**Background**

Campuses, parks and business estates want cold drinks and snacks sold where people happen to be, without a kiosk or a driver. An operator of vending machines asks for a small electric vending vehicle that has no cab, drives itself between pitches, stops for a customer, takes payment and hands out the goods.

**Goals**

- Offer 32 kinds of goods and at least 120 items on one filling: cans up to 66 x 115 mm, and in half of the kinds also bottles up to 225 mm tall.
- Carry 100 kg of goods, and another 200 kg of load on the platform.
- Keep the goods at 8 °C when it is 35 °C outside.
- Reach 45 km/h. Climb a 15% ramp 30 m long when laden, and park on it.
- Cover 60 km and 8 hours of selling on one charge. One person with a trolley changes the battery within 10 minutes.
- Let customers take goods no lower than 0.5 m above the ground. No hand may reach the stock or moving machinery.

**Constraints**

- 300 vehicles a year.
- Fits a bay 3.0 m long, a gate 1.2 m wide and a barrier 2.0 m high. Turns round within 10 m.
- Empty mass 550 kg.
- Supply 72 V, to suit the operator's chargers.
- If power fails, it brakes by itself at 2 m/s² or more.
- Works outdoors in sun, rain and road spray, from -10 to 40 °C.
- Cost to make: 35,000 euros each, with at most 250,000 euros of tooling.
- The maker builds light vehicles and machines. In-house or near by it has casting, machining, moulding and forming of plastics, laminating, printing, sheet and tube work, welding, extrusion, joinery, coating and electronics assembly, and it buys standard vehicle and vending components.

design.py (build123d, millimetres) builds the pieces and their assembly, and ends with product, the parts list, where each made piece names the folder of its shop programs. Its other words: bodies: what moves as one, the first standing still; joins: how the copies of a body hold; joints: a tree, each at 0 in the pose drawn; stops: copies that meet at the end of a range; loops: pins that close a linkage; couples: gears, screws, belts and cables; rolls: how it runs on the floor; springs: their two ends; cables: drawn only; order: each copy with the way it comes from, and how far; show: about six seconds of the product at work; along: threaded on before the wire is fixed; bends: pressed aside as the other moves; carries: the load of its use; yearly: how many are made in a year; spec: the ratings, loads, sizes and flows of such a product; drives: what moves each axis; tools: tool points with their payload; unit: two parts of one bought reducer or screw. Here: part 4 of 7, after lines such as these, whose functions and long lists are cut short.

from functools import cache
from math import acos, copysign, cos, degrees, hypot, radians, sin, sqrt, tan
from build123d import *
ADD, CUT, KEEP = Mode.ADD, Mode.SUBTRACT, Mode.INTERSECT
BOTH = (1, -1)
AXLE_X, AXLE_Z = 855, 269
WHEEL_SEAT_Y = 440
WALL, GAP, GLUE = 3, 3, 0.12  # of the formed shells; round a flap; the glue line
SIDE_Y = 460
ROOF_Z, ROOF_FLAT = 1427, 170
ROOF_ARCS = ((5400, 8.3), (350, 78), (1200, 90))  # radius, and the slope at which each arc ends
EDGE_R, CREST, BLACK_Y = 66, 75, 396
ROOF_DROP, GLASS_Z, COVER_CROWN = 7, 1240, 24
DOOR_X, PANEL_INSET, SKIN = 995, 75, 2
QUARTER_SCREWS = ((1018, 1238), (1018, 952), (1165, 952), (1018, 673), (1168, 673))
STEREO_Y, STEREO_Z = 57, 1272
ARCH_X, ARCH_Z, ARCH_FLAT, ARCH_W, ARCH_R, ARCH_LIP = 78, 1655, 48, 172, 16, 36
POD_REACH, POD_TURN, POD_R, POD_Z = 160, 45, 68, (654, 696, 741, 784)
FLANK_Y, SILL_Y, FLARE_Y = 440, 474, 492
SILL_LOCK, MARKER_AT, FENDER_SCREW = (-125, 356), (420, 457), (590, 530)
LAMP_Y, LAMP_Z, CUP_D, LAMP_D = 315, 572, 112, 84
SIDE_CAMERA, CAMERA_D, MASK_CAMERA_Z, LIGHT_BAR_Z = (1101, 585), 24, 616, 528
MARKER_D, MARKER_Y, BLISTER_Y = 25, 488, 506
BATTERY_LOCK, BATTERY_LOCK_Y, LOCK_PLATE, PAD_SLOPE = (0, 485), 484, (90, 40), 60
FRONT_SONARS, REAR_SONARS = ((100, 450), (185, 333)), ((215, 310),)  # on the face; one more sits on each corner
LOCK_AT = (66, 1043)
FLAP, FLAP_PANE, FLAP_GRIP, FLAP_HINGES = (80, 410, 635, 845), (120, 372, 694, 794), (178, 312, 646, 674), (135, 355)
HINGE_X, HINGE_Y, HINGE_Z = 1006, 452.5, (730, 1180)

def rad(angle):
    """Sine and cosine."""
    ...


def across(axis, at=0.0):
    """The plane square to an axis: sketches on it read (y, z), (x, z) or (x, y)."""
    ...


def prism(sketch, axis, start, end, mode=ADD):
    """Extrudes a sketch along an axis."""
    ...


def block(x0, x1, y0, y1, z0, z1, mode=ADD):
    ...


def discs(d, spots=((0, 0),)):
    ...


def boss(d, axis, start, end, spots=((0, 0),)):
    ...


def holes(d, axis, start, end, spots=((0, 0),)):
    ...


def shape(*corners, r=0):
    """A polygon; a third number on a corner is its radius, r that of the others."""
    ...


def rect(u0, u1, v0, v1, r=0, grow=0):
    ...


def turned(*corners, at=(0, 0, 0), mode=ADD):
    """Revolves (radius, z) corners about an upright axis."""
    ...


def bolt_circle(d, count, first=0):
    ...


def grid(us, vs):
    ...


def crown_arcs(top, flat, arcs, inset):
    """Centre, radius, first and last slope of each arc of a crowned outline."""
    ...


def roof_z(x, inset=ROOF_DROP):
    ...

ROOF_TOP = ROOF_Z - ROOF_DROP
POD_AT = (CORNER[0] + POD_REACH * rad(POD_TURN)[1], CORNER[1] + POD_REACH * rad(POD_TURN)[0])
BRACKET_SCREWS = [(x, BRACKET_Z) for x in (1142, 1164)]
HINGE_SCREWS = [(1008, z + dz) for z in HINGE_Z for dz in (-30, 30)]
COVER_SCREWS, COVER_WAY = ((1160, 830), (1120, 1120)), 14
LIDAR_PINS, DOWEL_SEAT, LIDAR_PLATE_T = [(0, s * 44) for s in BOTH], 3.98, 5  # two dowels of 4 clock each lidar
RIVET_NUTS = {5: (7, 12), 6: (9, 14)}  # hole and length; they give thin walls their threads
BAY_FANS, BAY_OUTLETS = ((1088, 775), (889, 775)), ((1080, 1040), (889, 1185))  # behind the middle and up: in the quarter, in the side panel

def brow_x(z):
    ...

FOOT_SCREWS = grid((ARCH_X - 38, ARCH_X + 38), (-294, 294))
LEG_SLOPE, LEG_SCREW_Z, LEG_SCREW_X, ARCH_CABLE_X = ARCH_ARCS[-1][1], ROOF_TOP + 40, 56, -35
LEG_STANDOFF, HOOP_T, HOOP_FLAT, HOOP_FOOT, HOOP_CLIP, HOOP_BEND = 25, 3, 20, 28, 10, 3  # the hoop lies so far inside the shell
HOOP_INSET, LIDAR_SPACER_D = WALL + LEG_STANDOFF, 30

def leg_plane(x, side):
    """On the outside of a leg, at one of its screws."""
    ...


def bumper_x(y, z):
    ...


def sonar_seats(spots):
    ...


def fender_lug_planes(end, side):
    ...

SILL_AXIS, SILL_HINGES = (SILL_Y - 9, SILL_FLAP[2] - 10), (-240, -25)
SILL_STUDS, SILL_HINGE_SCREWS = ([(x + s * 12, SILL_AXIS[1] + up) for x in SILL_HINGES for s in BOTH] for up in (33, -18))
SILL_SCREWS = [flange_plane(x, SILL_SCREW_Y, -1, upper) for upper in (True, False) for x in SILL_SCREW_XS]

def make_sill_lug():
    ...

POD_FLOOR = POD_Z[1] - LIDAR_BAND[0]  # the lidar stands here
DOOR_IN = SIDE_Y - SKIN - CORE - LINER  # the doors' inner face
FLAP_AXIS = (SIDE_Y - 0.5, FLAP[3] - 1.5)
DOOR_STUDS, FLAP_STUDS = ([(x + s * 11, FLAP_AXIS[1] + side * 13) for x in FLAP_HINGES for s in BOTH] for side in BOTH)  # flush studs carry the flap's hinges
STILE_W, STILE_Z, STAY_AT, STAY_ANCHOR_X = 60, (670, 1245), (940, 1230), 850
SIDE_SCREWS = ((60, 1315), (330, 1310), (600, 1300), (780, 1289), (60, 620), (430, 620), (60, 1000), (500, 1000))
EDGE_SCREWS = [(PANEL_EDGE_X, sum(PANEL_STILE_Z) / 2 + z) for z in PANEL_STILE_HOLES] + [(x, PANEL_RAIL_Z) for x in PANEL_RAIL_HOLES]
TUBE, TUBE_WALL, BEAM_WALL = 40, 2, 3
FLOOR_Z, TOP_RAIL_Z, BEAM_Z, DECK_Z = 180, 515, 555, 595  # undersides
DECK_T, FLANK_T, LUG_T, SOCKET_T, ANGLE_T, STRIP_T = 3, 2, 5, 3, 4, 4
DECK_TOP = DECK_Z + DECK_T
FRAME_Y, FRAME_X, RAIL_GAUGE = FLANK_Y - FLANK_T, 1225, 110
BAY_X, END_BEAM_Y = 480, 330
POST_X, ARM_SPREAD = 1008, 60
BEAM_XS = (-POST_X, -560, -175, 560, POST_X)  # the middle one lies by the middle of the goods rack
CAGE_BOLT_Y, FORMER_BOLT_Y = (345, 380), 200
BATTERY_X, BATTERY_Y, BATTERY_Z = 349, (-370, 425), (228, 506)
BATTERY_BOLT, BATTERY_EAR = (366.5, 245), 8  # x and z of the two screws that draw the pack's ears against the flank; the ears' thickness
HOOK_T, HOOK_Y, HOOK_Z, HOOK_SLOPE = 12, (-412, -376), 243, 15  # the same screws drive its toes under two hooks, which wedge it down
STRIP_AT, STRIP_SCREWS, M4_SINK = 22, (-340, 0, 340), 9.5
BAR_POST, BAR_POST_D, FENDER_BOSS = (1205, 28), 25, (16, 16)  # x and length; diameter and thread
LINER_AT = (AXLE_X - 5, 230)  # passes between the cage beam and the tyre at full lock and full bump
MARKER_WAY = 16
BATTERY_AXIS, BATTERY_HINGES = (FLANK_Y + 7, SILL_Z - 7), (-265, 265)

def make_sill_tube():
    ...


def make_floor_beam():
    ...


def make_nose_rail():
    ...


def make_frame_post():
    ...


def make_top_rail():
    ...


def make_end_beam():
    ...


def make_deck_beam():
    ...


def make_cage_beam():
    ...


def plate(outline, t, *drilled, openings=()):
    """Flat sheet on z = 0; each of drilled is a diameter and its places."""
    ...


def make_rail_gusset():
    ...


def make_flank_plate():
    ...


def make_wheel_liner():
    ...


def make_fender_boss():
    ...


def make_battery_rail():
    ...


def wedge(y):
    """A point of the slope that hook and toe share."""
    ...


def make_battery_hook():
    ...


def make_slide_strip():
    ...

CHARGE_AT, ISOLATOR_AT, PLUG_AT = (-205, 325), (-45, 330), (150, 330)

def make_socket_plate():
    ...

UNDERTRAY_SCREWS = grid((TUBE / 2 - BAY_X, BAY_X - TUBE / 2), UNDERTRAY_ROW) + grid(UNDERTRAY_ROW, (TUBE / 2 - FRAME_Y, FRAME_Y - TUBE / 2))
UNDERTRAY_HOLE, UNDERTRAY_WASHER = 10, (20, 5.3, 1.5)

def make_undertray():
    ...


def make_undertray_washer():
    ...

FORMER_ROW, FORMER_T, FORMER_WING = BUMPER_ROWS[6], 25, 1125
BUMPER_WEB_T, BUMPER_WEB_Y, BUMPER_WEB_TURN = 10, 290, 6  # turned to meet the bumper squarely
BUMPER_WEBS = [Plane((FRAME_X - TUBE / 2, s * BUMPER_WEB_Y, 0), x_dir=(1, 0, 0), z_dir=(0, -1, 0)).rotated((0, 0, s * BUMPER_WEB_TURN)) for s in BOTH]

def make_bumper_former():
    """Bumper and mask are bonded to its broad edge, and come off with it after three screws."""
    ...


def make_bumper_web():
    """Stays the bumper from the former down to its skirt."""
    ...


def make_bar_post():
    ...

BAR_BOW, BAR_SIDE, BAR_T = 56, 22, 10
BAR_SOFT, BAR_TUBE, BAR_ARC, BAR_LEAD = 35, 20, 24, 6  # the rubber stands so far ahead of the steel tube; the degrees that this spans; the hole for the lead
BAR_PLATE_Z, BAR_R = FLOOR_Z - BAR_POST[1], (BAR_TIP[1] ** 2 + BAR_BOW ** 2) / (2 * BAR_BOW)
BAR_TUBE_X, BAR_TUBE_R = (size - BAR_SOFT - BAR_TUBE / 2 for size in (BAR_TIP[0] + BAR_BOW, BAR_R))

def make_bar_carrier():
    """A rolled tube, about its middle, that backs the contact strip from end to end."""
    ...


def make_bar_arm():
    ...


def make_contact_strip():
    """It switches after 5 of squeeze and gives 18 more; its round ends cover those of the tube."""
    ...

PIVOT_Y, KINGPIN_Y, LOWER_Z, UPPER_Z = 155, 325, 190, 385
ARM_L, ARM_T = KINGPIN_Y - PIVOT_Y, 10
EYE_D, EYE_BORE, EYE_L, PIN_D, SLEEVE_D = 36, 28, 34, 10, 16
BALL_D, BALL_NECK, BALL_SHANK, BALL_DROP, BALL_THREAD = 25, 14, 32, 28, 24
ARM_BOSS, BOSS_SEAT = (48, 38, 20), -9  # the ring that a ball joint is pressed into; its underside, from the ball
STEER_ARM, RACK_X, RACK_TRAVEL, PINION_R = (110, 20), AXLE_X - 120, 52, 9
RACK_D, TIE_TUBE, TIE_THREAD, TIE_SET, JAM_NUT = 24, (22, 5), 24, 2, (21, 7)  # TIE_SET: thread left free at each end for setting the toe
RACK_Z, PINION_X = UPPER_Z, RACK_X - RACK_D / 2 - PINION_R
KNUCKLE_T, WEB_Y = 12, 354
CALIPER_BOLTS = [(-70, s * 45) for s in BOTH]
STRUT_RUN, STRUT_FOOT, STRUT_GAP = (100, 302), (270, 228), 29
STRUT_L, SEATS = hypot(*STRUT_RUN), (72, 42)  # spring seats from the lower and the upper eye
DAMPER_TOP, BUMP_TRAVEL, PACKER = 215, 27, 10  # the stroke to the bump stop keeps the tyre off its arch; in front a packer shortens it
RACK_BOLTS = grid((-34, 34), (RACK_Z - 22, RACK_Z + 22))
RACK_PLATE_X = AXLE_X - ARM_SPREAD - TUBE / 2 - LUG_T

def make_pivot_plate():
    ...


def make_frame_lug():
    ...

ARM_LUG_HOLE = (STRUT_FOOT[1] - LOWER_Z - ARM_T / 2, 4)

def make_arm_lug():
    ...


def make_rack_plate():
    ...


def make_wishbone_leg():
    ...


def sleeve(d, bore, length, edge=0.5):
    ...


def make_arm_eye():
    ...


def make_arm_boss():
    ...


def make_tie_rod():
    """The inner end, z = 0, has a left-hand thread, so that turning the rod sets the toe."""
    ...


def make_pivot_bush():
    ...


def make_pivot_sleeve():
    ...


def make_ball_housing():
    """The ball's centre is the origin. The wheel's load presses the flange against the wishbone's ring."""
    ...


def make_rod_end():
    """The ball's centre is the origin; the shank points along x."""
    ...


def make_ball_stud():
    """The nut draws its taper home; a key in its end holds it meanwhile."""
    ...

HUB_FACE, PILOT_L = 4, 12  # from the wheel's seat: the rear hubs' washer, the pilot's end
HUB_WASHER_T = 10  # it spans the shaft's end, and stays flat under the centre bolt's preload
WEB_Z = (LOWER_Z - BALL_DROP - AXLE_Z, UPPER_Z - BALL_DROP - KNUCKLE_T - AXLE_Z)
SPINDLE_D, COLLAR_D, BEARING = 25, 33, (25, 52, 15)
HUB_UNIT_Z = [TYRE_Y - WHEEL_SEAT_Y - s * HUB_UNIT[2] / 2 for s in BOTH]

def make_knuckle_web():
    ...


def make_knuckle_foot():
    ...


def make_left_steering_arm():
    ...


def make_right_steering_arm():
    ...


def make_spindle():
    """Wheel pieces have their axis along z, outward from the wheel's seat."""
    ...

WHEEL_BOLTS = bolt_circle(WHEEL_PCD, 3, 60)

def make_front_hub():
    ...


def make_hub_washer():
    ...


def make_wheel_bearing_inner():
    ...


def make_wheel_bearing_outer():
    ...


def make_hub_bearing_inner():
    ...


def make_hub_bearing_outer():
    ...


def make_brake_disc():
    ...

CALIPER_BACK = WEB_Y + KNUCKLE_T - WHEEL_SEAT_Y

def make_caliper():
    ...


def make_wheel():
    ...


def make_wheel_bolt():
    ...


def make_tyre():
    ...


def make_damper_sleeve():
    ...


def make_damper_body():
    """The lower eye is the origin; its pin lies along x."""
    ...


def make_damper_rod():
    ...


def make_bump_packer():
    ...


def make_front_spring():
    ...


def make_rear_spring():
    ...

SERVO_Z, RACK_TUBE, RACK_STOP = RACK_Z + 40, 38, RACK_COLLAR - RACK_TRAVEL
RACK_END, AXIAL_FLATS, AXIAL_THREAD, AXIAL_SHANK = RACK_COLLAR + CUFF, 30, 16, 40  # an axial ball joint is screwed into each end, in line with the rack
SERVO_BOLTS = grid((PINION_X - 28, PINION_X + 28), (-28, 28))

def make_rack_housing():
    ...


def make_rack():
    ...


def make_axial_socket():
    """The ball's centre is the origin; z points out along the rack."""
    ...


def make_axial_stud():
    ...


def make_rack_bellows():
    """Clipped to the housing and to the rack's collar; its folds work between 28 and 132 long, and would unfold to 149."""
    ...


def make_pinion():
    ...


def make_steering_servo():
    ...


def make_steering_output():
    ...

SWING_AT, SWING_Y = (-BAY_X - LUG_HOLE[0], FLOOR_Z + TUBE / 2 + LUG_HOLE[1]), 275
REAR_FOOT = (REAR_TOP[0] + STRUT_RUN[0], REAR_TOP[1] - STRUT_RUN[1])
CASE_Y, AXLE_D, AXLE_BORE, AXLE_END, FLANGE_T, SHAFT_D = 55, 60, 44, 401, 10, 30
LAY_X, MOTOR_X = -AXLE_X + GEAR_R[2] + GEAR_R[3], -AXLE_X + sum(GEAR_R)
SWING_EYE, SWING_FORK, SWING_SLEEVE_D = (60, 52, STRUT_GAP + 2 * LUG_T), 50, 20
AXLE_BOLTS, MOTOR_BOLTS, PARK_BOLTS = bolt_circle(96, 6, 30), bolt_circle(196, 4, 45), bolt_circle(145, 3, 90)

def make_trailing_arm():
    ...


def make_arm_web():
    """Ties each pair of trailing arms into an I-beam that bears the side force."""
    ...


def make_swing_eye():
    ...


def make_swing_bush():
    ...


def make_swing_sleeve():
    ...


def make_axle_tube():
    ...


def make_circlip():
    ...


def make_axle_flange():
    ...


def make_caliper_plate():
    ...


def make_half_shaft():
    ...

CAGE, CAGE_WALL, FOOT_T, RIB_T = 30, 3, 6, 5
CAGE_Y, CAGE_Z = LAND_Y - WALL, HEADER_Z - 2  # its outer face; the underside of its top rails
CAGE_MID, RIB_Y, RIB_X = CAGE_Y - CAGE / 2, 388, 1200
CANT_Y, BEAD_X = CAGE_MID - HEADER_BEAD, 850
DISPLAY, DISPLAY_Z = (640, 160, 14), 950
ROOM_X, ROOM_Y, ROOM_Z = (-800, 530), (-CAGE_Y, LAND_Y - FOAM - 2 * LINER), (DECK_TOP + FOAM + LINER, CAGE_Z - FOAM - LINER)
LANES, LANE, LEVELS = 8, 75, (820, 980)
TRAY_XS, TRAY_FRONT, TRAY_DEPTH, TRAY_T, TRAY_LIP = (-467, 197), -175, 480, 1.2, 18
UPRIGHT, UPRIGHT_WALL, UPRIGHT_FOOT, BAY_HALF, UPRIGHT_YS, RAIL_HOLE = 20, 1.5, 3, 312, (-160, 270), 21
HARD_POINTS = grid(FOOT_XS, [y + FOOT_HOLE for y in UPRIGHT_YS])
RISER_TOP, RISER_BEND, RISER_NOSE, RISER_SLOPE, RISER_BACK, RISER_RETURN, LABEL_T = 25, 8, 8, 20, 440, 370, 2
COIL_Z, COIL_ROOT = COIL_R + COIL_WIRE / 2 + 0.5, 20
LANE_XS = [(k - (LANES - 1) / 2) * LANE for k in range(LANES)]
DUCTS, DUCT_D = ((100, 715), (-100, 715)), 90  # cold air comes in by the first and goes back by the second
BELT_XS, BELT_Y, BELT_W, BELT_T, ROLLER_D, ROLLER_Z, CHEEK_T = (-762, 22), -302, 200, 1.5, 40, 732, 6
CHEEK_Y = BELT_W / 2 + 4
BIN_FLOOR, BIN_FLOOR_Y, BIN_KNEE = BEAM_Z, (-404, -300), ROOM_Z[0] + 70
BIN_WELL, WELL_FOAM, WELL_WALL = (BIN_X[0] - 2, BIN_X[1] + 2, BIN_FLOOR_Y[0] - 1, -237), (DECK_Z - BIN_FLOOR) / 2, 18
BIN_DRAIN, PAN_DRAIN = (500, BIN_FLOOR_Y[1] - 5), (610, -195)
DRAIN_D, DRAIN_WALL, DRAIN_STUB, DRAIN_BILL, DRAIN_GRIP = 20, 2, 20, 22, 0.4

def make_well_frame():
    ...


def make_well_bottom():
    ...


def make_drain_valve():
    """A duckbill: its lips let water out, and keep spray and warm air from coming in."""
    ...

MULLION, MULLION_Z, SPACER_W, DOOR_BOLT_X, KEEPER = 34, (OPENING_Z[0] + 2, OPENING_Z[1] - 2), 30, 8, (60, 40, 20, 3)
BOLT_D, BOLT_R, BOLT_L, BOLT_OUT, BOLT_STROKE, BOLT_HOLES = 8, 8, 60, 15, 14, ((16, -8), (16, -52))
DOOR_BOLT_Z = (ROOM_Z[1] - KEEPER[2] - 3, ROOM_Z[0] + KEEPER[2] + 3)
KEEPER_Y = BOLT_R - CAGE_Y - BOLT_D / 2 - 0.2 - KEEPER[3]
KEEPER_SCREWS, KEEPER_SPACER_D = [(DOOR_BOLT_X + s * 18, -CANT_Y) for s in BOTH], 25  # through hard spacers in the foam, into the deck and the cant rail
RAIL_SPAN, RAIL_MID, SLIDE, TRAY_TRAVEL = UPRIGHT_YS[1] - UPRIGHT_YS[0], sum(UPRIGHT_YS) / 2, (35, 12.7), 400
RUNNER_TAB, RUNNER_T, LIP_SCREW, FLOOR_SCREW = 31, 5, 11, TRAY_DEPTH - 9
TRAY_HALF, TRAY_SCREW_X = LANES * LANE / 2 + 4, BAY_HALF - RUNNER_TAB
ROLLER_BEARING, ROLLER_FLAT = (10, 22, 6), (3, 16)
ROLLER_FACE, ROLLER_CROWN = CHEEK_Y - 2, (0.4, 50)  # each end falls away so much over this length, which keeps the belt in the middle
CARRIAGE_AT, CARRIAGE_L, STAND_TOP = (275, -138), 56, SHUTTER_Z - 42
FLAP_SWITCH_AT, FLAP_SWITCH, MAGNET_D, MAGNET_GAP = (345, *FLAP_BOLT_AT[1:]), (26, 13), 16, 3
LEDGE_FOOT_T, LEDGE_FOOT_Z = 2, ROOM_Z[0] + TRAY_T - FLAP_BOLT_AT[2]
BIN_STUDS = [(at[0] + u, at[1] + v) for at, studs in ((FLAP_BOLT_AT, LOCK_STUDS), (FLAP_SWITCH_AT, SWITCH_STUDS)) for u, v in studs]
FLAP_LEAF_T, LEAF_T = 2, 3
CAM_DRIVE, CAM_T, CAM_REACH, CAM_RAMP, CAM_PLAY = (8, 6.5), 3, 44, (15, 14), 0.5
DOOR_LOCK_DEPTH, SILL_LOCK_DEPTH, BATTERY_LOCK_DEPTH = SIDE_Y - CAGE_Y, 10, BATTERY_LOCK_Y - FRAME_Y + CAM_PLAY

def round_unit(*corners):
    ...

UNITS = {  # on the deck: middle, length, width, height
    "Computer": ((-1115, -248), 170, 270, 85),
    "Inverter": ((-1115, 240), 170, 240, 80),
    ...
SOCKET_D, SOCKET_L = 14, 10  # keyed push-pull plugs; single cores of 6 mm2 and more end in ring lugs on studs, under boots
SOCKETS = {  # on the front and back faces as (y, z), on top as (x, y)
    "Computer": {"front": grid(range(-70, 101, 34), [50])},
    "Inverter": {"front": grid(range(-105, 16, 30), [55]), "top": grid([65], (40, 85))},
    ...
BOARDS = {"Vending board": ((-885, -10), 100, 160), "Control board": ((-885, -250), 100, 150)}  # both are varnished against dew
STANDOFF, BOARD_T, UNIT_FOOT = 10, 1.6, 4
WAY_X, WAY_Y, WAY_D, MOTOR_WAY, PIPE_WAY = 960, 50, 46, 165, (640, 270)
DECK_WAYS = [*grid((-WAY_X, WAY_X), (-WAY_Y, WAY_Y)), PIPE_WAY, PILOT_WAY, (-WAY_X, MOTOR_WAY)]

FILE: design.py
def unit_screws(name):
    at, length, width, height = UNITS[name]
    return grid((14 - length / 2, length / 2 - 14), (-width / 2 - 8, width / 2 + 8))


def board_screws(name):
    at, length, width = BOARDS[name]
    return grid((5 - length / 2, length / 2 - 5), (5 - width / 2, width / 2 - 5))


def on_deck(table, screws):
    return [(table[name][0][0] + u, table[name][0][1] + v) for name in table for u, v in screws(name)]


def make_deck():
    half = [(FRAME_X + 8, RIB_Y - 12), (FRAME_X + 34, RIB_Y - 12), (FRAME_X + 34, RIB_Y + 12), (FRAME_X - 30, CAGE_Y)]
    corners = [(s * x, s * y) for s in BOTH for x, y in [(x, -y) for x, y in half[::-1]] + half]
    (x, y), length, width, height = UNITS["Cooling unit"]
    return plate(shape(*corners), DECK_T, (6.6, grid((-POST_X, POST_X), [s * y for y in CAGE_BOLT_Y for s in BOTH])), (RIVET_NUTS[5][0], on_deck(UNITS, unit_screws)), (3, on_deck(BOARDS, board_screws)),
                 (RIVET_NUTS[6][0], HARD_POINTS + KEEPER_SCREWS), (WAY_D, DECK_WAYS), (DRAIN_D + 1, [PAN_DRAIN]), openings=[rect(x + 40, x + length / 2 - 10, y - 70, y + 90, 15), rect(*BIN_WELL, 2)])


WAY_SLOTS = ((10, 9), (-10, 9), (10, -9), (-10, -9), (0, 0))


def make_cable_bush():
    """A membrane in each of its five ways closes round the cable, and keeps the spray out."""
    r = WAY_D / 2
    with BuildPart() as p:
        turned((0, -6), (r, -6), (r, 0), (r + 2, 0), (r + 2, 2), (0, 2))
        holes(10, "z", -6, 2, WAY_SLOTS[:-1])
        holes(5, "z", -6, 2, WAY_SLOTS[-1:])
    return p.part


MOTOR_CORES = ((0, -13, 9), (0, 0, 9), (0, 13, 9), (13, 0, 5))  # x, y and diameter of each cable in the gland


def make_motor_gland():
    """Grips the cables that swing with the rear axle."""
    r = WAY_D / 2
    with BuildPart() as p:
        turned((0, -14), (r, -14), (r, 0), (r + 3, 0), (r + 3, 5), (r - 2, 10), (0, 10))
        for u, v, d in MOTOR_CORES:
            holes(d, "z", -14, 10, [(u, v)])
    return p.part


def grommet(d, wall):
    r = d / 2
    return round_unit((3, -wall - 2), (r, -wall - 2), (r, 0), (r + 2, 0), (r + 2, 2), (3, 2))


def make_marker_grommet():
    return grommet(MARKER_WAY, FLANK_T)


def make_lidar_grommet():
    return grommet(12, WALL)


def unit_foot(name):
    at, length, width, height = UNITS[name]
    prism(rect(-length / 2, length / 2, -width / 2 - 16, width / 2 + 16, 4), "z", 0, UNIT_FOOT)
    holes(5.5, "z", 0, UNIT_FOOT, unit_screws(name))
    return length / 2, width / 2, height


def cased_unit(name, sockets, fins=0):
    with BuildPart() as p:
        x, y, z = unit_foot(name)
        prism(rect(-x, x, -y, y, 6), "z", UNIT_FOOT, z)
        for k in range(fins):
            u = (k + 1) * 2 * x / (fins + 1) - x
            if all(abs(u - a) > SOCKET_D for a, b in sockets.get("top", ())):
                block(u - 4, u + 4, -y, y, z - 14, z, CUT)
        for face, spots in sockets.items():
            axis, start = {"front": ("x", x), "back": ("x", -x - SOCKET_L), "top": ("z", z)}[face]
            boss(SOCKET_D, axis, start, start + SOCKET_L, spots)
    return p.part


def make_computer():
    return cased_unit("Computer", SOCKETS["Computer"], 11)


def make_inverter():
    return cased_unit("Inverter", SOCKETS["Inverter"], 11)


def make_converter():
    return cased_unit("Converter 12 V", SOCKETS["Converter"], 8)


def make_junction_box():
    return cased_unit("Front junction", SOCKETS["Junction"])


def make_backup_battery():
    return cased_unit("Backup battery", SOCKETS["Backup battery"])


def make_contactor_box():
    return cased_unit("Contactor box", SOCKETS["Contactor box"])


def make_cooling_unit():
    (x0, y0), *_ = UNITS["Cooling unit"]
    with BuildPart() as p:
        x, y, z = unit_foot("Cooling unit")
        prism(rect(-x, -30, -y, y, 8), "z", UNIT_FOOT, z)  # evaporator and its fan
        boss(DUCT_D, "x", ROOM_X[1] - x0, -x, [(u - y0, v - DECK_TOP) for u, v in DUCTS])
        holes(DUCT_D - 6, "x", ROOM_X[1] - x0, 40 - x, [(u - y0, v - DECK_TOP) for u, v in DUCTS])
        holes(DRAIN_D - DRAIN_GRIP, "z", 0, DRAIN_STUB, [(PAN_DRAIN[0] - x0, PAN_DRAIN[1] - y0)])  # outlet of the drip pan
        turned((0, UNIT_FOOT), (58, UNIT_FOOT), (58, 150, 40), (0, 150), at=(60, -138, 0))  # compressor
        block(20, x - 2, -74, 104, UNIT_FOOT, 90)  # condenser and its fan
        prism(discs(130, [(98, 15)]) - discs(50, [(98, 15)]) - rect(20, x, 12, 18) - rect(95, 101, -74, 104), "z", 0, 90, CUT)  # blows out through the deck
        boss(20, "z", UNIT_FOOT, 120, [(40, 160)])  # drier
    return p.part


# A spring applies the service brake. The cylinder draws it back and holds it by a magnet on the run line, or pushes with it to brake harder.
BRAKE_Z, BRAKE_STROKE, BRAKE_STANDOFF = 46, 24, 140
BRAKE_SPRING_OD, BRAKE_WIRE, BRAKE_SPRING_L, SPRING_SEAT = 46, 6, 100, (48, 4, 31, 30)  # the seat's flange and guide
BRAKE_FACE = -UNITS["Brake actuator"][1] / 2
BRAKE_ROD_D, BRAKE_ROD_END, BRAKE_STUD, MASTER_X, MASTER_FLANGE = 14, BRAKE_FACE - 15, 16, BRAKE_FACE - BRAKE_STANDOFF, 8
MASTER_BOLTS, PRESSURE_PORT = [(s * 30, BRAKE_Z) for s in BOTH], (MASTER_X - 21, 0, BRAKE_Z + 22)
PUSH_COLLAR = (22, BRAKE_ROD_END - BRAKE_FACE + BRAKE_SPRING_L + 2 * SPRING_SEAT[1], 5)  # diameter, place, width


def make_brake_actuator():
    with BuildPart() as p:
        x, y, z = unit_foot("Brake actuator")
        prism(rect(-x, x, -y, y, 6), "z", UNIT_FOOT, z)
        boss(60, "z", z, z + 90, [(20, 0)])
        holes(BRAKE_ROD_D + 0.1, "x", -x, 40, [(0, BRAKE_Z)])
        holes(6, "x", -x, 14 - x, MASTER_BOLTS)
    return p.part


def make_brake_rod():
    with BuildPart() as p:
        boss(BRAKE_ROD_D, "x", BRAKE_ROD_END, 39.8, [(0, BRAKE_Z)])
        boss(8, "x", BRAKE_ROD_END - BRAKE_STUD, BRAKE_ROD_END, [(0, BRAKE_Z)])
    return p.part


def make_push_rod():
    r, (d, z, wide), tip = BRAKE_ROD_D / 2, PUSH_COLLAR, BRAKE_STANDOFF
    with BuildPart() as p:
        turned((0, 0), (r - 0.5, 0), (r, 0.5), (r, z), (d / 2, z), (d / 2, z + wide), (r, z + wide), (r, tip - 1), (r - 1, tip), (0, tip))
        holes(8, "z", 0, BRAKE_STUD + 2)
        holes(6.8, "z", 0, BRAKE_STUD + 7)
    return p.part


def make_spring_seat():
    (d, t, guide, length), r = SPRING_SEAT, BRAKE_ROD_D / 2 + 0.25
    return round_unit((r, 0), (d / 2, 0), (d / 2, t), (guide / 2, t), (guide / 2, t + length - 2), (guide / 2 - 2, t + length), (r, t + length))


def make_brake_spring():
    return sleeve(BRAKE_SPRING_OD, BRAKE_SPRING_OD - 2 * BRAKE_WIRE, BRAKE_SPRING_L, 0)


def make_brake_standoff():
    with BuildPart() as p:
        prism(hexagon(10), "z", 0, BRAKE_STANDOFF)
        boss(6, "z", -12, 0)
        holes(6, "z", BRAKE_STANDOFF - 14, BRAKE_STANDOFF)
    return p.part


def make_master_cylinder():
    x, (*port, top) = MASTER_X, PRESSURE_PORT
    with BuildPart() as p:
        prism(rect(-40, 40, BRAKE_Z - 20, BRAKE_Z + 20, 18), "x", x - MASTER_FLANGE, x)
        boss(34, "x", x - 125, x - MASTER_FLANGE, [(0, BRAKE_Z)])
        prism(rect(x - 115, x - 35, -22, 22, 10), "z", BRAKE_Z + 12, BRAKE_Z + 70)  # reservoir
        boss(20, "z", BRAKE_Z, top, [tuple(port)])
        holes(10, "z", top - 10, top, [tuple(port)])
        holes(BRAKE_ROD_D + 0.2, "x", BRAKE_ROD_END - BRAKE_STANDOFF - BRAKE_STROKE, x, [(0, BRAKE_Z)])
        holes(6.6, "x", x - MASTER_FLANGE, x, MASTER_BOLTS)
    return p.part


def make_pressure_switch():
    with BuildPart() as p:
        boss(10, "z", -9, 0)
        prism(hexagon(19), "z", 0, 10)
        boss(18, "z", 10, 30)
    return p.part


def bare_board(name):
    at, length, width = BOARDS[name]
    return plate(rect(-length / 2, length / 2, -width / 2, width / 2), BOARD_T, (3.2, board_screws(name)))


def make_vending_board():
    return bare_board("Vending board")


def make_control_board():
    return bare_board("Control board")


def make_board_standoff():
    with BuildPart() as p:
        prism(hexagon(5.5), "z", 0, STANDOFF)
        boss(3, "z", -5, 0)
        holes(3, "z", 3, STANDOFF)
    return p.part


def make_battery():
    (x, z), toe = BATTERY_BOLT, HOOK_Y[0] + 7
    with BuildPart() as p:
        prism(rect(-BATTERY_X, BATTERY_X, *BATTERY_Y, 12), "z", *BATTERY_Z)
        for side in BOTH:
            prism(rect(side * 120, side * 260, 380, 430, 12), "y", BATTERY_Y[1] - 30, BATTERY_Y[1], CUT)  # grips
            prism(shape((toe, BATTERY_Z[0]), (BATTERY_Y[0], BATTERY_Z[0]), wedge(BATTERY_Y[0]), (*wedge(toe), 3)) + rect(BATTERY_Y[0], BATTERY_Y[0] + 12, BATTERY_Z[0], HOOK_Z), "x", side * (BATTERY_X - 50), side * BATTERY_X)
            block(side * (BATTERY_X - 40), side * (BATTERY_X - 1), BATTERY_Y[1] - 12, FLANK_Y, z - 15, z + 15)
            prism(rect(side * (BATTERY_X - 40), side * (x + 14), z - 15, z + 15), "y", FLANK_Y, FLANK_Y + BATTERY_EAR)
            holes(10, "y", FLANK_Y, FLANK_Y + BATTERY_EAR, [(side * x, z)])
        prism(rect(PLUG_AT[0] - 32, PLUG_AT[0] + 32, PLUG_AT[1] - 17, PLUG_AT[1] + 17, 6), "y", BATTERY_Y[0], BATTERY_Y[0] + 22, CUT)
    return p.part


SOCKET_Y = SOCKET_T - FRAME_Y


def make_battery_plug():
    """Its nose floats by 2 each way, and so bears none of the pack's weight."""
    x, z = PLUG_AT
    with BuildPart() as p:
        prism(rect(x - 62, x + 62, z - 28, z + 28, 8), "y", SOCKET_Y, BATTERY_Y[0])
        prism(rect(x - 32, x + 32, z - 17, z + 17, 6, -0.3), "y", BATTERY_Y[0], BATTERY_Y[0] + 20)
        chamfer(p.edges().group_by(Axis.Y)[-1], 3)
        holes(6, "y", SOCKET_Y, SOCKET_Y + 16, [(x + s * 50, z) for s in BOTH])
    return p.part


def make_charge_inlet():
    return round_unit((0, -44), (21.95, -44), (21.95, 0), (28, 0), (28, 14), (19, 14), (19, 2), (0, 2))


def make_isolator():
    with BuildPart() as p:
        turned((0, -48), (12.45, -48), (12.45, 0), (26, 0), (26, 8), (0, 8))
        block(-22, 22, -5, 5, 8, 22)
    return p.part


# ---------------------------------------------------------------- screws and nuts; threads without a nylon insert are set with thread locker
CAP_HEADS, BUTTON_HEADS, HEXAGONS = {3: 5.5, 4: 7, 5: 8.5, 6: 10, 8: 13, 10: 16}, {4: 7.6, 5: 9.5, 6: 10.5}, {4: (7, 2.8, 3.2, 5), 6: (10, 4, 5.2, 7), 8: (13, 5.3, 6.8, 9), 10: (16, 6.4, 8.4, 11.4), 12: (18, 7.5, 10.8, 14.4)}
TAPPING_HEADS = {4.2: (8, 3.5)}


def hexagon(flats):
    return shape(*bolt_circle(flats / rad(30)[1], 6))


@cache
def make_screw(standard, d, length):
    with BuildPart() as p:
        if standard == "TAPPING":
            (across_head, high), r = TAPPING_HEADS[d], d / 2
            turned((0, -length), (0.2 * r, -length), (r, 0.8 * d - length), (r, 0), (across_head / 2, 0), (across_head / 2, 0.58 * high), (across_head / 3, high), (0, high))
        else:
            boss(d, "z", -length, 0)
        if standard in ("ISO4014", "ISO4017"):
            prism(hexagon(HEXAGONS[d][0]), "z", 0, HEXAGONS[d][1])
        elif standard == "ISO4762":
            boss(CAP_HEADS[d], "z", 0, d)
            prism(hexagon(0.8 * d), "z", 0.45 * d, d, CUT)
        elif standard == "ISO10642":
            turned((0, 0), (1.12 * d, 0), (d / 2, -0.62 * d), (0, -0.62 * d))
            prism(hexagon(0.6 * d), "z", -0.4 * d, 0, CUT)
        elif standard in ("ISO7380", "truss"):
            r = 1.4 * d if standard == "truss" else BUTTON_HEADS[d] / 2
            turned((0, 0), (r, 0), (r, 0.08 * d), (0.9 * r, 0.22 * d), (0.42 * r, 0.55 * d), (0, 0.55 * d))
            prism(hexagon(0.6 * d), "z", 0.15 * d, d, CUT)
    return p.part


@cache
def make_nut(d):
    """ISO 10511"""
    flats, head, thread, high = HEXAGONS[d]
    with BuildPart() as p:
        prism(hexagon(flats), "z", 0, thread)
        turned((0, thread), (0.47 * flats, thread), (0.4 * flats, high), (0, high))
        holes(d, "z", 0, high)
    return p.part


def make_stud():
    """M4 x 12, pressed in flush with the sheet's far face at z = 0."""
    return plate(discs(4), 12)


def make_jam_nut():
    """ISO 4035"""
    with BuildPart() as p:
        prism(hexagon(JAM_NUT[0]), "z", 0, JAM_NUT[1])
        holes(14, "z", 0, JAM_NUT[1])
    return p.part


@cache
def make_rivet_nut(d):
    """As set, flush with the wall at z = 0; its bulge behind the wall is left off"""
    outside, length = RIVET_NUTS[d]
    return round_unit((d / 2, -length), (outside / 2, -length), (outside / 2, 0), (d / 2 + 0.25, 0), (d / 2 + 0.25, -WALL), (d / 2, -WALL))


# ---------------------------------------------------------------- places
UP, DOWN, AHEAD, BACK, LEFT, RIGHT = (0, 0, 1), (0, 0, -1), (1, 0, 0), (-1, 0, 0), (0, 1, 0), (0, -1, 0)


def seat(point, way, x=None):
    """A place whose z points that way."""
    if x is None:
        x = LEFT if abs(Vector(way).normalized().X) > 0.9 else Vector(LEFT).cross(Vector(way)) if way[1] == 0 else AHEAD
    return Plane(point, x_dir=x, z_dir=way).location


def wall_x(x):
    """Stands a plate across the vehicle, from x forward."""
    return across("x", x).location


def wall_y(y):
    """Stands a plate along the vehicle, from y to the right."""
    return across("y", y).location


def outside(x, z, y):
    """On a flank, looking outward, upright."""
    side = 1 if y > 0 else -1
    return seat((x, y, z), (0, side, 0), (-side, 0, 0))


def facing(x, y, side, z=AXLE_Z):
    return seat((x, y, z), (0, side, 0), (-side, 0, 0))


def unit_seat(name):
    return Location((*UNITS[name][0], DECK_TOP), (0, 0, 180 * (name == "Rear junction")))


def fender_seats(y):
    return [outside(e * FENDER_SCREW[0], FENDER_SCREW[1], s * y) for s in BOTH for e in BOTH]


def panel_seats(y):
    """Left quarters, right quarters, left side panels."""
    return [outside(e * x, z, s * y) for s, spots in ((1, QUARTER_SCREWS), (-1, QUARTER_SCREWS), (1, SIDE_SCREWS)) for e in BOTH for x, z in spots]


def roof_seat(x):
    """Under the roof and square to it; x runs across the vehicle."""
    cu, cv, *_ = crown_arcs(ROOF_Z, ROOF_FLAT, ROOF_ARCS, 0)[0]
    z = roof_z(x, ROOF_DROP + WALL + 0.1)
    return seat((x, 0, z), (x - copysign(cu, x), 0, z - cv), LEFT)


def copies(piece, places):
    return [place * piece for place in places]


FENDER_LUG_SEATS = [at for s in BOTH for e in BOTH for at in fender_lug_planes(e, s)]
HERE = [Location()]
ENDS = [Location(), Rot(0, 0, 180)]
SIDES = [Location(), Location((2 * AXLE_X, 0, 0), (0, 0, 180))]  # the right front corner is the left one turned round
FORK = (STRUT_GAP / 2, -STRUT_GAP / 2 - LUG_T)
FRAME_POSTS = (TUBE / 2 - BAY_X, BAY_X - TUBE / 2, AXLE_X - ARM_SPREAD, AXLE_X + ARM_SPREAD)
BATTERY_RAILS = [Location((e * (BATTERY_X + 5), 0, FLOOR_Z + TUBE), (0, 0, 90 * e)) for e in BOTH]
FRAME_LUGS = [
    *[side * seat((AXLE_X + x + LUG_T, RAIL_GAUGE + TUBE / 2, TOP_RAIL_Z + TUBE / 2), BACK, LEFT) for side in SIDES for x in FORK],
    *[seat((-POST_X, s * SWING_Y + y, BEAM_Z), LEFT, DOWN) for s in BOTH for y in FORK],
    *[seat((-BAY_X, s * SWING_Y + y, FLOOR_Z + TUBE / 2), LEFT, BACK) for s in BOTH for y in (SWING_FORK / 2, -SWING_FORK / 2 - LUG_T)]]
ARMS = [side * Pos(AXLE_X, PIVOT_Y, z) for side in SIDES for z in (LOWER_Z, UPPER_Z)]
PIVOTS = [arm * seat((s * ARM_SPREAD, 0, 0), (s, 0, 0)) for arm in ARMS for s in BOTH]
SWINGS = [facing(SWING_AT[0], s * SWING_Y, s, SWING_AT[1]) for s in BOTH]
TIE_ENDS = [((RACK_X, s * PIVOT_Y, UPPER_Z), (AXLE_X - STEER_ARM[0], s * (KINGPIN_Y - STEER_ARM[1]), UPPER_Z)) for s in BOTH]
BALL_JOINTS = [arm * Pos(0, ARM_L, 0) for arm in ARMS]
INNER_ENDS, OUTER_ENDS = ([seat(ends[k], UP, Vector(ends[1 - k]) - Vector(ends[k])) for ends in TIE_ENDS] for k in (0, 1))
RACK_ENDS = [facing(RACK_X, s * PIVOT_Y, s, RACK_Z) for s in BOTH]
INNER_JAM_SEAT, JAM_SEAT = (seat((shank + TIE_SET, 0, 0), AHEAD) for shank in (AXIAL_SHANK, BALL_SHANK))
WEB_FACES = (WEB_Y + KNUCKLE_T, -WEB_Y)
WHEELS = [facing(e * AXLE_X, s * WHEEL_SEAT_Y, s) for e in BOTH for s in BOTH]
AXLES = [facing(-AXLE_X, 0, s) for s in BOTH]
CALIPERS = [seat((e * AXLE_X, s * WHEEL_SEAT_Y, AXLE_Z), (0, s, 0), AHEAD) for e in BOTH for s in BOTH]
HUB_BEARINGS, WHEEL_BEARINGS = [wheel * Pos(0, 0, HUB_UNIT_Z[0]) for wheel in WHEELS[:2]], [axle * Pos(0, 0, AXLE_END - BEARING[2]) for axle in AXLES]
HUB_WASHERS = [wheel * Pos(0, 0, HUB_UNIT_Z[1] if k < 2 else HUB_FACE) for k, wheel in enumerate(WHEELS)]
STRUTS = [seat((AXLE_X, s * STRUT_FOOT[0], STRUT_FOOT[1]), (0, -s * STRUT_RUN[0], STRUT_RUN[1]), AHEAD) for s in BOTH] + [
    seat((REAR_FOOT[0], s * SWING_Y, REAR_FOOT[1]), (-STRUT_RUN[0], 0, STRUT_RUN[1]), (0, -s, 0)) for s in BOTH]
STRUT_EYES = [strut * seat((0, 0, z), AHEAD) for strut in STRUTS for z in (0, STRUT_L)]
ARM_LINE = Vector(-AXLE_X - SWING_AT[0], 0, AXLE_Z - SWING_AT[1])
ARM_WEBS = [seat(swing.position, Vector(LEFT).cross(ARM_LINE), ARM_LINE) * Pos(SWING_EYE[0] / 2 + 1.5, 0, -LUG_T / 2) for swing in SWINGS]
MOTOR_SEAT, PARK_SEAT = facing(MOTOR_X, CASE_Y, 1), facing(MOTOR_X, -CASE_Y, -1)
TRAYS = [Pos(x, TRAY_FRONT, z) for z in LEVELS for x in TRAY_XS]
TRAY_RAILS = [seat((x + s * BAY_HALF, RAIL_MID, z - TRAY_T), (-s, 0, 0), (0, s, 0)) for z in LEVELS for x in TRAY_XS for s in BOTH]
TRAY_SCREWS = [tray * place for tray in TRAYS for s in BOTH for place in (seat((s * TRAY_SCREW_X, -TRAY_T - LABEL_T, -LIP_SCREW), RIGHT), Pos(s * TRAY_SCREW_X, FLOOR_SCREW, 0))]
UPRIGHTS = [Pos(x + s * (BAY_HALF + UPRIGHT / 2), y, 0) for x in TRAY_XS for s in BOTH for y in UPRIGHT_YS]
FOOT_ZS = (ROOM_Z[0], ROOM_Z[1] - UPRIGHT_FOOT)
HARD_SEATS = [seat((x, y, z), way, AHEAD) for z, way in ((DECK_TOP, UP), (CAGE_Z, DOWN)) for x, y in HARD_POINTS]
ARCH_SEATS = [Pos(x, y, ROOF_TOP - WALL) for x, y in FOOT_SCREWS]
LANE_SEATS = [tray * facing(x, TRAY_DEPTH + TRAY_T, -1, COIL_Z) for tray in TRAYS for x in LANE_XS]
COIL_SEATS = [lane * Pos(0, 0, TRAY_T + COIL_ROOT) for lane in LANE_SEATS]
ROLLERS = [facing(x, BELT_Y, 1, ROLLER_Z) for x in BELT_XS[::-1]]
ROLLER_BEARINGS = [roller * Pos(0, 0, z) for roller, inner in zip(ROLLERS, (CHEEK_Y, ROLLER_FACE - ROLLER_BEARING[2])) for z in (inner, -inner - ROLLER_BEARING[2])]
BELT_MOTOR = ROLLERS[0] * Pos(0, 0, CHEEK_Y + CHEEK_T)
SHUTTER_SEAT = Pos(*CARRIAGE_AT, STAND_TOP)
DISPLAYS = [end * seat((RIB_X, 0, DISPLAY_Z), AHEAD, LEFT) for end in ENDS]
COVER_SEATS = [end * outside(x, z, s * RIB_Y) for end in ENDS for s in BOTH for x, z in COVER_SCREWS]
PODS = [Location((POD_AT[0], s * POD_AT[1], 0), (0, 0, s * POD_TURN)) for s in BOTH]
POD_SCREW_SEAT, POD_GROMMET_SEAT = (sqrt((EDGE_R - 2 * WALL) ** 2 - (d / 2) ** 2) - POD_REACH for d in (BUTTON_HEADS[6], 16))
BRACKET_SEATS = [outside(x, z, s * (RIB_Y + RIB_T + WALL)) for s in BOTH for x, z in BRACKET_SCREWS]
LIDARS = [pod * Pos(0, 0, POD_FLOOR) for pod in PODS] + [Pos(ARCH_X, 0, ARCH_Z)]
LIDAR_PLATES = [at * Pos(0, 0, -WALL - LIDAR_PLATE_T) for at in LIDARS]
CAMERAS = [*[seat((brow_x(STEREO_Z) - 2, s * STEREO_Y, STEREO_Z), AHEAD) for s in BOTH], *[end * seat((bumper_x(0, MASK_CAMERA_Z) + 5, 0, MASK_CAMERA_Z), AHEAD) for end in ENDS],
           *[outside(*SIDE_CAMERA, s * BLISTER_Y) for s in BOTH]]
LAMPS = [end * seat((bumper_x(LAMP_Y, LAMP_Z) + 2, s * LAMP_Y, LAMP_Z), AHEAD, (0, s * 0.55, 0.83)) for end in ENDS for s in BOTH]
SONARS = [end * at.location for end, spots in zip(ENDS, (FRONT_SONARS, REAR_SONARS)) for at in sonar_seats(spots)]
DOOR_HINGES = [seat((e * HINGE_X, -HINGE_Y, z), (0, 0, -e), (e, 0, 0)) for e in BOTH for z in HINGE_Z]
STAY_SEATS = [seat((e * STAY_ANCHOR_X, -CANT_Y, CAGE_Z), DOWN, (e, 0, 0)) for e in BOTH]
STAY_EYES = [seat((e * STAY_AT[0], -DOOR_IN, STAY_AT[1]), LEFT, DOWN) for e in BOTH] + STAY_SEATS
FLAP_PINS = [seat((x, -FLAP_AXIS[0], FLAP_AXIS[1]), AHEAD, UP) for x in FLAP_HINGES]
SILL_PINS = [seat((x, -SILL_AXIS[0], SILL_AXIS[1]), AHEAD, UP) for x in SILL_HINGES]
BATTERY_PINS = [seat((x, *BATTERY_AXIS), BACK, UP) for x in BATTERY_HINGES]
LOCKS = [outside(*LOCK_AT, -SIDE_Y), outside(*SILL_LOCK, -SILL_Y), outside(*BATTERY_LOCK, BATTERY_LOCK_Y)]
DOOR_SWITCH = (80, 16 - DOOR_IN, ROOM_Z[1])  # one to each door; it senses the aluminium liner
DOOR_BOLTS = [seat((DOOR_BOLT_X, BOLT_R - CAGE_Y, z), way, AHEAD) for z, way in zip(DOOR_BOLT_Z, (UP, DOWN))]
KEEPERS = [seat((DOOR_BOLT_X, KEEPER_Y, z), way, x) for z, way, x in zip(ROOM_Z[::-1], (DOWN, UP), (BACK, AHEAD))]
BATTERY_BOLTS = [outside(s * BATTERY_BOLT[0], BATTERY_BOLT[1], FLANK_Y) for s in BOTH]
FORMER_SEATS = [end * seat((FRAME_X - TUBE / 2, y, TOP_RAIL_Z), DOWN) for end in ENDS for y in (-FORMER_BOLT_Y, 0, FORMER_BOLT_Y)]
CAGE_SEATS = [Pos(e * POST_X, s * y, DECK_Z) for e in BOTH for s in BOTH for y in CAGE_BOLT_Y]
UNIT_SEATS = [Pos(x, y, DECK_TOP) for x, y in on_deck(UNITS, unit_screws)]
PILLAR_SEATS, HINGE_SEATS = ([outside(e * x, z, s * CAGE_Y) for e in BOTH for x, z in HINGE_SCREWS] for s in BOTH)  # on the right, the hinges' screws hold the pillars too
LEG_SEATS = [Pos(ARCH_X, 0, 0) * leg_plane(e * LEG_SCREW_X, s).location for s in BOTH for e in BOTH]
HOOP_SEATS = [at * seat((0, 0, -HOOP_INSET - HOOP_T), DOWN) for at in LEG_SEATS]
CORES = [LOCKS[0] * Rot(0, 0, 90), *LOCKS[1:]]
CAMS = [core * Pos(0, 0, -depth - 0.1 - CAM_T) for core, depth in zip(CORES, (DOOR_LOCK_DEPTH, SILL_LOCK_DEPTH, BATTERY_LOCK_DEPTH))]
KEEPER_SEATS = [seat((x, y, z), way, AHEAD) for z, way in ((CAGE_Z, DOWN), (DECK_TOP, UP)) for x, y in KEEPER_SCREWS]
EDGE_SEATS = [outside(e * x, z, SIDE_Y - SKIN) for e in BOTH for x, z in EDGE_SCREWS]
FAN_SEATS, OUTLET_SEATS = ([outside(-x, z, SIDE_Y) for x, z in spots] for spots in (BAY_FANS, BAY_OUTLETS))
BRAKE_SEAT = unit_seat("Brake actuator")
BRAKE_AXIS, PRESSURE_SEAT = BRAKE_SEAT * seat((BRAKE_FACE, 0, BRAKE_Z), BACK), BRAKE_SEAT * Pos(PRESSURE_PORT)
BRAKE_STANDOFFS = [BRAKE_SEAT * seat((BRAKE_FACE, y, z), BACK, UP) for y, z in MASTER_BOLTS]
STUDS = [  # with what each one grips
    *[(seat((x, -SIDE_Y, z), LEFT), SKIN + FLAP_LEAF_T) for x, z in DOOR_STUDS + FLAP_STUDS], *[(seat((x, -SILL_Y, z), LEFT), WALL + LEAF_T) for x, z in SILL_STUDS],
    *[(Pos(x, y, ROOM_Z[0]), TRAY_T + LEDGE_FOOT_T) for x, y in BIN_STUDS]]
MAGNET_STUD = seat((FLAP_SWITCH_AT[0], SKIN - SIDE_Y, FLAP_SWITCH_AT[2]), LEFT)

if __name__ == "__main__":
    assembly = Compound(children=[
        # chassis frame
        *copies(make_sill_tube(), [end * Pos(0, FRAME_Y - TUBE / 2, FLOOR_Z + TUBE / 2) for end in ENDS]),  # Sill tube
        *copies(make_floor_beam(), [seat((s * (BAY_X - TUBE / 2), 0, FLOOR_Z + TUBE / 2), DOWN, LEFT) for s in BOTH]),  # Floor beam

        *copies(make_nose_rail(), [Pos((BAY_X + FRAME_X) / 2, s * RAIL_GAUGE, FLOOR_Z + TUBE / 2) for s in BOTH]),  # Nose rail
        *copies(make_frame_post(), [seat((x, s * RAIL_GAUGE, (FLOOR_Z + TUBE + TOP_RAIL_Z) / 2), AHEAD, UP) for x in FRAME_POSTS for s in BOTH]),  # Frame post
        *copies(make_top_rail(), [Pos(0, s * RAIL_GAUGE, TOP_RAIL_Z + TUBE / 2) for s in BOTH]),  # Top rail
        *copies(make_rail_gusset(), [wall_y(s * RAIL_GAUGE + LUG_T / 2) for s in BOTH]),  # Rail gusset
        *copies(make_end_beam(), [seat((s * (FRAME_X - TUBE / 2), 0, TOP_RAIL_Z + TUBE / 2), DOWN, LEFT) for s in BOTH]),  # End beam
        *copies(make_deck_beam(), [seat((x, 0, BEAM_Z + TUBE / 2), UP, LEFT) for x in BEAM_XS[1:-1]]),  # Deck beam
        *copies(make_cage_beam(), [seat((s * POST_X, 0, BEAM_Z + TUBE / 2), UP, LEFT) for s in BOTH]),  # Cage beam
        *copies(make_flank_plate(), [wall_y(FLANK_Y), wall_y(-FRAME_Y)]),  # Flank plate
        *copies(make_wheel_liner(), [Location((e * LINER_AT[0], 0, LINER_AT[1]), (0, 0, 90 - 90 * s)) for e in BOTH for s in BOTH]),  # Wheel liner
        *copies(make_fender_boss(), fender_seats(FLANK_Y)),  # Fender boss
        *copies(make_sill_lug(), [at.location * Pos(0, 0, -WALL - LUG_T) for at in SILL_SCREWS + FENDER_LUG_SEATS]),  # Sill lug
        *copies(make_battery_rail(), BATTERY_RAILS),  # Battery rail
        *copies(make_battery_hook(), [wall_x(BATTERY_X + 1 - HOOK_T), wall_x(-BATTERY_X - 1)]),  # Battery hook
        *copies(make_bar_post(), [at * Pos(0, 0, -FLANK_T - BAR_POST[1]) for at in BATTERY_BOLTS]),  # Battery boss
        *copies(make_socket_plate(), [wall_y(SOCKET_Y)]),  # Socket plate
        *copies(make_pivot_plate(), [side * wall_x(AXLE_X + s * ARM_SPREAD + dx) for side in SIDES for s in BOTH for dx in (TUBE / 2, -TUBE / 2 - LUG_T)]),  # Pivot plate
        *copies(make_frame_lug(), FRAME_LUGS),  # Frame lug
        *copies(make_rack_plate(), [wall_x(RACK_PLATE_X)]),  # Rack plate
        *copies(make_bar_post(), [Pos(BAR_POST[0], s * RAIL_GAUGE, BAR_PLATE_Z) for s in BOTH]),  # Bar post
        *copies(make_slide_strip(), [rail * Pos(0, STRIP_AT, ANGLE_T) for rail in BATTERY_RAILS]),  # Slide strip
        *copies(make_screw("ISO10642", 4, 8), [rail * Pos(x, STRIP_AT, ANGLE_T + STRIP_T - 0.3) for rail in BATTERY_RAILS for x in STRIP_SCREWS]),  # Strip screw
        *copies(make_undertray(), [Pos(0, 0, FLOOR_Z - WALL)]),  # Undertray
        *copies(make_undertray_washer(), [seat((x, y, FLOOR_Z - WALL), DOWN) for x, y in UNDERTRAY_SCREWS]),  # Undertray washer
        *copies(make_screw("TAPPING", 4.2, 13), [seat((x, y, FLOOR_Z - WALL - UNDERTRAY_WASHER[2]), DOWN) for x, y in UNDERTRAY_SCREWS]),  # Undertray screw
        *copies(make_bumper_former(), [end * Pos(0, 0, TOP_RAIL_Z - FORMER_T) for end in ENDS]),  # Bumper former
        *copies(make_bumper_web(), [end * web.offset(-BUMPER_WEB_T / 2).location for end in ENDS for web in BUMPER_WEBS]),  # Bumper web
        *copies(make_rivet_nut(6), FORMER_SEATS + CAGE_SEATS + HARD_SEATS + ARCH_SEATS + KEEPER_SEATS + EDGE_SEATS),  # Frame rivet nut
        *copies(make_screw("truss", 6, 40), [at * Pos(0, 0, FORMER_T) for at in FORMER_SEATS]),  # Former screw
        *copies(make_bar_carrier(), [Pos(BAR_TUBE_X, 0, BAR_PLATE_Z + BAR_TUBE / 2)]),  # Bar carrier
        *copies(make_bar_arm(), [Pos(BAR_POST[0], s * RAIL_GAUGE, BAR_PLATE_Z - BAR_T) for s in BOTH]),  # Bar arm
        *copies(make_screw("ISO4017", 8, 20), [seat((BAR_POST[0], s * RAIL_GAUGE, BAR_PLATE_Z - BAR_T), DOWN) for s in BOTH]),  # Bar screw
        *copies(make_contact_strip(), [Pos(0, 0, BAR_PLATE_Z)]),  # Contact strip
        *copies(make_deck(), [Pos(0, 0, DECK_Z)]),  # Deck
        *copies(make_well_frame(), [Pos(0, 0, DECK_Z - k * WELL_FOAM) for k in (1, 2)]),  # Well frame
        *copies(make_well_bottom(), [Pos(0, 0, BIN_FLOOR - WELL_FOAM)]),  # Well bottom
        *copies(make_drain_valve(), [Pos(*BIN_DRAIN, BIN_FLOOR - WELL_FOAM), Pos(*PAN_DRAIN, DECK_Z)]),  # Drain valve
        *copies(make_cable_bush(), [Pos(x, y, DECK_TOP) for x, y in DECK_WAYS[:-1]]),  # Cable bush
        *copies(make_motor_gland(), [Pos(*DECK_WAYS[-1], DECK_TOP)]),  # Motor gland
        *copies(make_rivet_nut(5), UNIT_SEATS + HINGE_SEATS + PILLAR_SEATS + STAY_SEATS),  # Rivet nut
        # front suspension and steering
        *copies(make_wishbone_leg(), [arm * leg for arm in ARMS for leg in (Pos(0, 0, -ARM_T / 2), Location((0, 0, ARM_T / 2), (0, 180, 0)))]),  # Wishbone leg
        *copies(make_arm_eye(), [pivot * Pos(0, 0, -EYE_L / 2) for pivot in PIVOTS]),  # Arm eye
        *copies(make_arm_boss(), [joint * Pos(0, 0, BOSS_SEAT) for joint in BALL_JOINTS]),  # Arm boss
        *copies(make_arm_lug(), [arm * seat((x, STRUT_FOOT[0] - PIVOT_Y + ARM_LUG_HOLE[1], ARM_T / 2), AHEAD, UP) for arm in ARMS[::2] for x in FORK]),  # Arm lug
        *copies(make_pivot_bush(), [pivot * Pos(0, 0, -EYE_L / 2) for pivot in PIVOTS]),  # Pivot bush
        *copies(make_pivot_sleeve(), [pivot * Pos(0, 0, -TUBE / 2) for pivot in PIVOTS]),  # Pivot sleeve
        *copies(make_screw("ISO4014", 10, 65), [pivot * Pos(0, 0, TUBE / 2 + LUG_T) for pivot in PIVOTS]),  # Pivot bolt
        *copies(make_nut(10), [pivot * seat((0, 0, -TUBE / 2 - LUG_T), DOWN) for pivot in PIVOTS]),  # Pivot nut
        *copies(make_ball_housing(), BALL_JOINTS),  # Ball housing
        *copies(make_ball_stud(), BALL_JOINTS),  # Ball stud
        *copies(make_axial_socket(), RACK_ENDS),  # Inner rod end
        *copies(make_axial_stud(), [joint * seat((0, 0, 0), AHEAD) for joint in INNER_ENDS]),  # Inner rod stud
        *copies(make_rod_end(), OUTER_ENDS),  # Outer rod end
        *copies(make_ball_stud(), OUTER_ENDS),  # Outer rod stud
        *copies(make_nut(12), [seat(joint.position - Vector(0, 0, BALL_DROP + KNUCKLE_T), DOWN) for joint in BALL_JOINTS + OUTER_ENDS]),  # Ball nut
        *copies(make_knuckle_web(), [Pos(AXLE_X, 0, AXLE_Z) * wall_y(y) for y in WEB_FACES]),  # Knuckle web
        *copies(make_knuckle_foot(), [side * Pos(AXLE_X, KINGPIN_Y, AXLE_Z + WEB_Z[0] - KNUCKLE_T) for side in SIDES]),  # Knuckle foot
        *copies(make_left_steering_arm(), [Pos(AXLE_X, KINGPIN_Y, AXLE_Z + WEB_Z[1])]),  # Left steering arm
        *copies(make_right_steering_arm(), [Pos(AXLE_X, -KINGPIN_Y, AXLE_Z + WEB_Z[1])]),  # Right steering arm
        *copies(make_spindle(), WHEELS[:2]),  # Spindle
        *copies(make_front_hub(), WHEELS[:2]),  # Front hub
        *copies(make_hub_bearing_inner(), HUB_BEARINGS),  # Hub bearing inner
        *copies(make_hub_bearing_outer(), HUB_BEARINGS),  # Hub bearing outer
        *copies(make_wheel_bearing_inner(), WHEEL_BEARINGS),  # Wheel bearing inner
        *copies(make_wheel_bearing_outer(), WHEEL_BEARINGS),  # Wheel bearing outer
        *copies(make_hub_washer(), HUB_WASHERS),  # Hub washer
        *copies(make_screw("ISO4017", 12, 30), [at * Pos(0, 0, HUB_WASHER_T) for at in HUB_WASHERS]),  # Hub bolt
        *copies(make_brake_disc(), WHEELS),  # Brake disc
        *copies(make_caliper(), CALIPERS),  # Caliper
        *copies(make_screw("ISO4762", 10, 25), [at * seat((u, v, CALIPER_BACK - KNUCKLE_T), DOWN) for at in CALIPERS for u, v in CALIPER_BOLTS]),  # Caliper bolt
        *copies(make_wheel(), WHEELS),  # Wheel
        *copies(make_tyre(), WHEELS),  # Tyre
        *copies(make_wheel_bolt(), [wheel * Pos(u, v) for wheel in WHEELS for u, v in WHEEL_BOLTS]),  # Wheel bolt
        *copies(make_damper_body(), STRUTS),  # Damper body
        *copies(make_damper_rod(), STRUTS),  # Damper rod
        *copies(make_damper_sleeve(), [eye * Pos(0, 0, -STRUT_GAP / 2) for eye in STRUT_EYES]),  # Damper sleeve
        *copies(make_bump_packer(), [strut * Pos(0, 0, DAMPER_TOP + BUMP_TRAVEL - PACKER) for strut in STRUTS[:2]]),  # Bump packer
        *copies(make_front_spring(), [strut * Pos(0, 0, SEATS[0]) for strut in STRUTS[:2]]),  # Front spring
        *copies(make_rear_spring(), [strut * Pos(0, 0, SEATS[0]) for strut in STRUTS[2:]]),  # Rear spring
        *copies(make_screw("ISO4014", 10, 55), [eye * Pos(0, 0, STRUT_GAP / 2 + LUG_T) for eye in STRUT_EYES]),  # Strut bolt
        *copies(make_nut(10), [eye * seat((0, 0, -STRUT_GAP / 2 - LUG_T), DOWN) for eye in STRUT_EYES]),  # Strut nut
        *copies(make_tie_rod(), [joint * INNER_JAM_SEAT * Pos(0, 0, JAM_NUT[1]) for joint in INNER_ENDS]),  # Tie rod
        *copies(make_jam_nut(), [joint * INNER_JAM_SEAT for joint in INNER_ENDS]),  # Inner jam nut
        *copies(make_jam_nut(), [joint * JAM_SEAT for joint in OUTER_ENDS]),  # Outer jam nut
        *copies(make_rack_housing(), HERE),  # Rack housing
        *copies(make_rack(), HERE),  # Rack
        *copies(make_rack_bellows(), [facing(RACK_X, 0, s, RACK_Z) for s in BOTH]),  # Rack bellows
        *copies(make_pinion(), [Pos(PINION_X, 0, 0)]),  # Pinion
        *copies(make_screw("ISO4017", 8, 16), [seat((RACK_PLATE_X + LUG_T, y, z), AHEAD) for y, z in RACK_BOLTS]),  # Rack bolt
        *copies(make_steering_servo(), [Pos(PINION_X, 0, SERVO_Z)]),  # Steering servo
        *copies(make_steering_output(), [Pos(PINION_X, 0, SERVO_Z)]),  # Steering output
        *copies(make_screw("ISO4762", 6, 20), [Pos(x, y, SERVO_Z + 10) for x, y in SERVO_BOLTS]),  # Servo screw
        # rear axle
        *copies(make_trailing_arm(), [wall_y(s * SWING_Y + y + LUG_T) for s in BOTH for y in FORK]),  # Trailing arm
        *copies(make_arm_web(), ARM_WEBS),  # Arm web
        *copies(make_swing_eye(), [swing * Pos(0, 0, -SWING_EYE[2] / 2) for swing in SWINGS]),  # Swing eye
        *copies(make_swing_bush(), [swing * Pos(0, 0, -SWING_EYE[2] / 2) for swing in SWINGS]),  # Swing bush
        *copies(make_swing_sleeve(), [swing * Pos(0, 0, -SWING_FORK / 2) for swing in SWINGS]),  # Swing sleeve
        *copies(make_screw("ISO4014", 10, 75), [swing * Pos(0, 0, SWING_FORK / 2 + LUG_T) for swing in SWINGS]),  # Swing bolt
        *copies(make_nut(10), [swing * seat((0, 0, -SWING_FORK / 2 - LUG_T), DOWN) for swing in SWINGS]),  # Swing nut
        *copies(make_axle_tube(), AXLES),  # Axle tube
        *copies(make_circlip(), [axle * Pos(0, 0, AXLE_END) for axle in AXLES] + [at * seat((0, 0, 0), DOWN) for at in HUB_BEARINGS]),  # Circlip
        *copies(make_axle_flange(), [axle * Pos(0, 0, CASE_Y) for axle in AXLES]),  # Axle flange
        *copies(make_caliper_plate(), [Pos(-AXLE_X, 0, AXLE_Z) * wall_y(y) for y in WEB_FACES]),  # Caliper plate
        *copies(make_screw("ISO4762", 10, 25), [axle * Pos(u, v, CASE_Y + FLANGE_T) for axle in AXLES for u, v in AXLE_BOLTS]),  # Flange bolt
        *copies(make_half_shaft(), AXLES),  # Half shaft
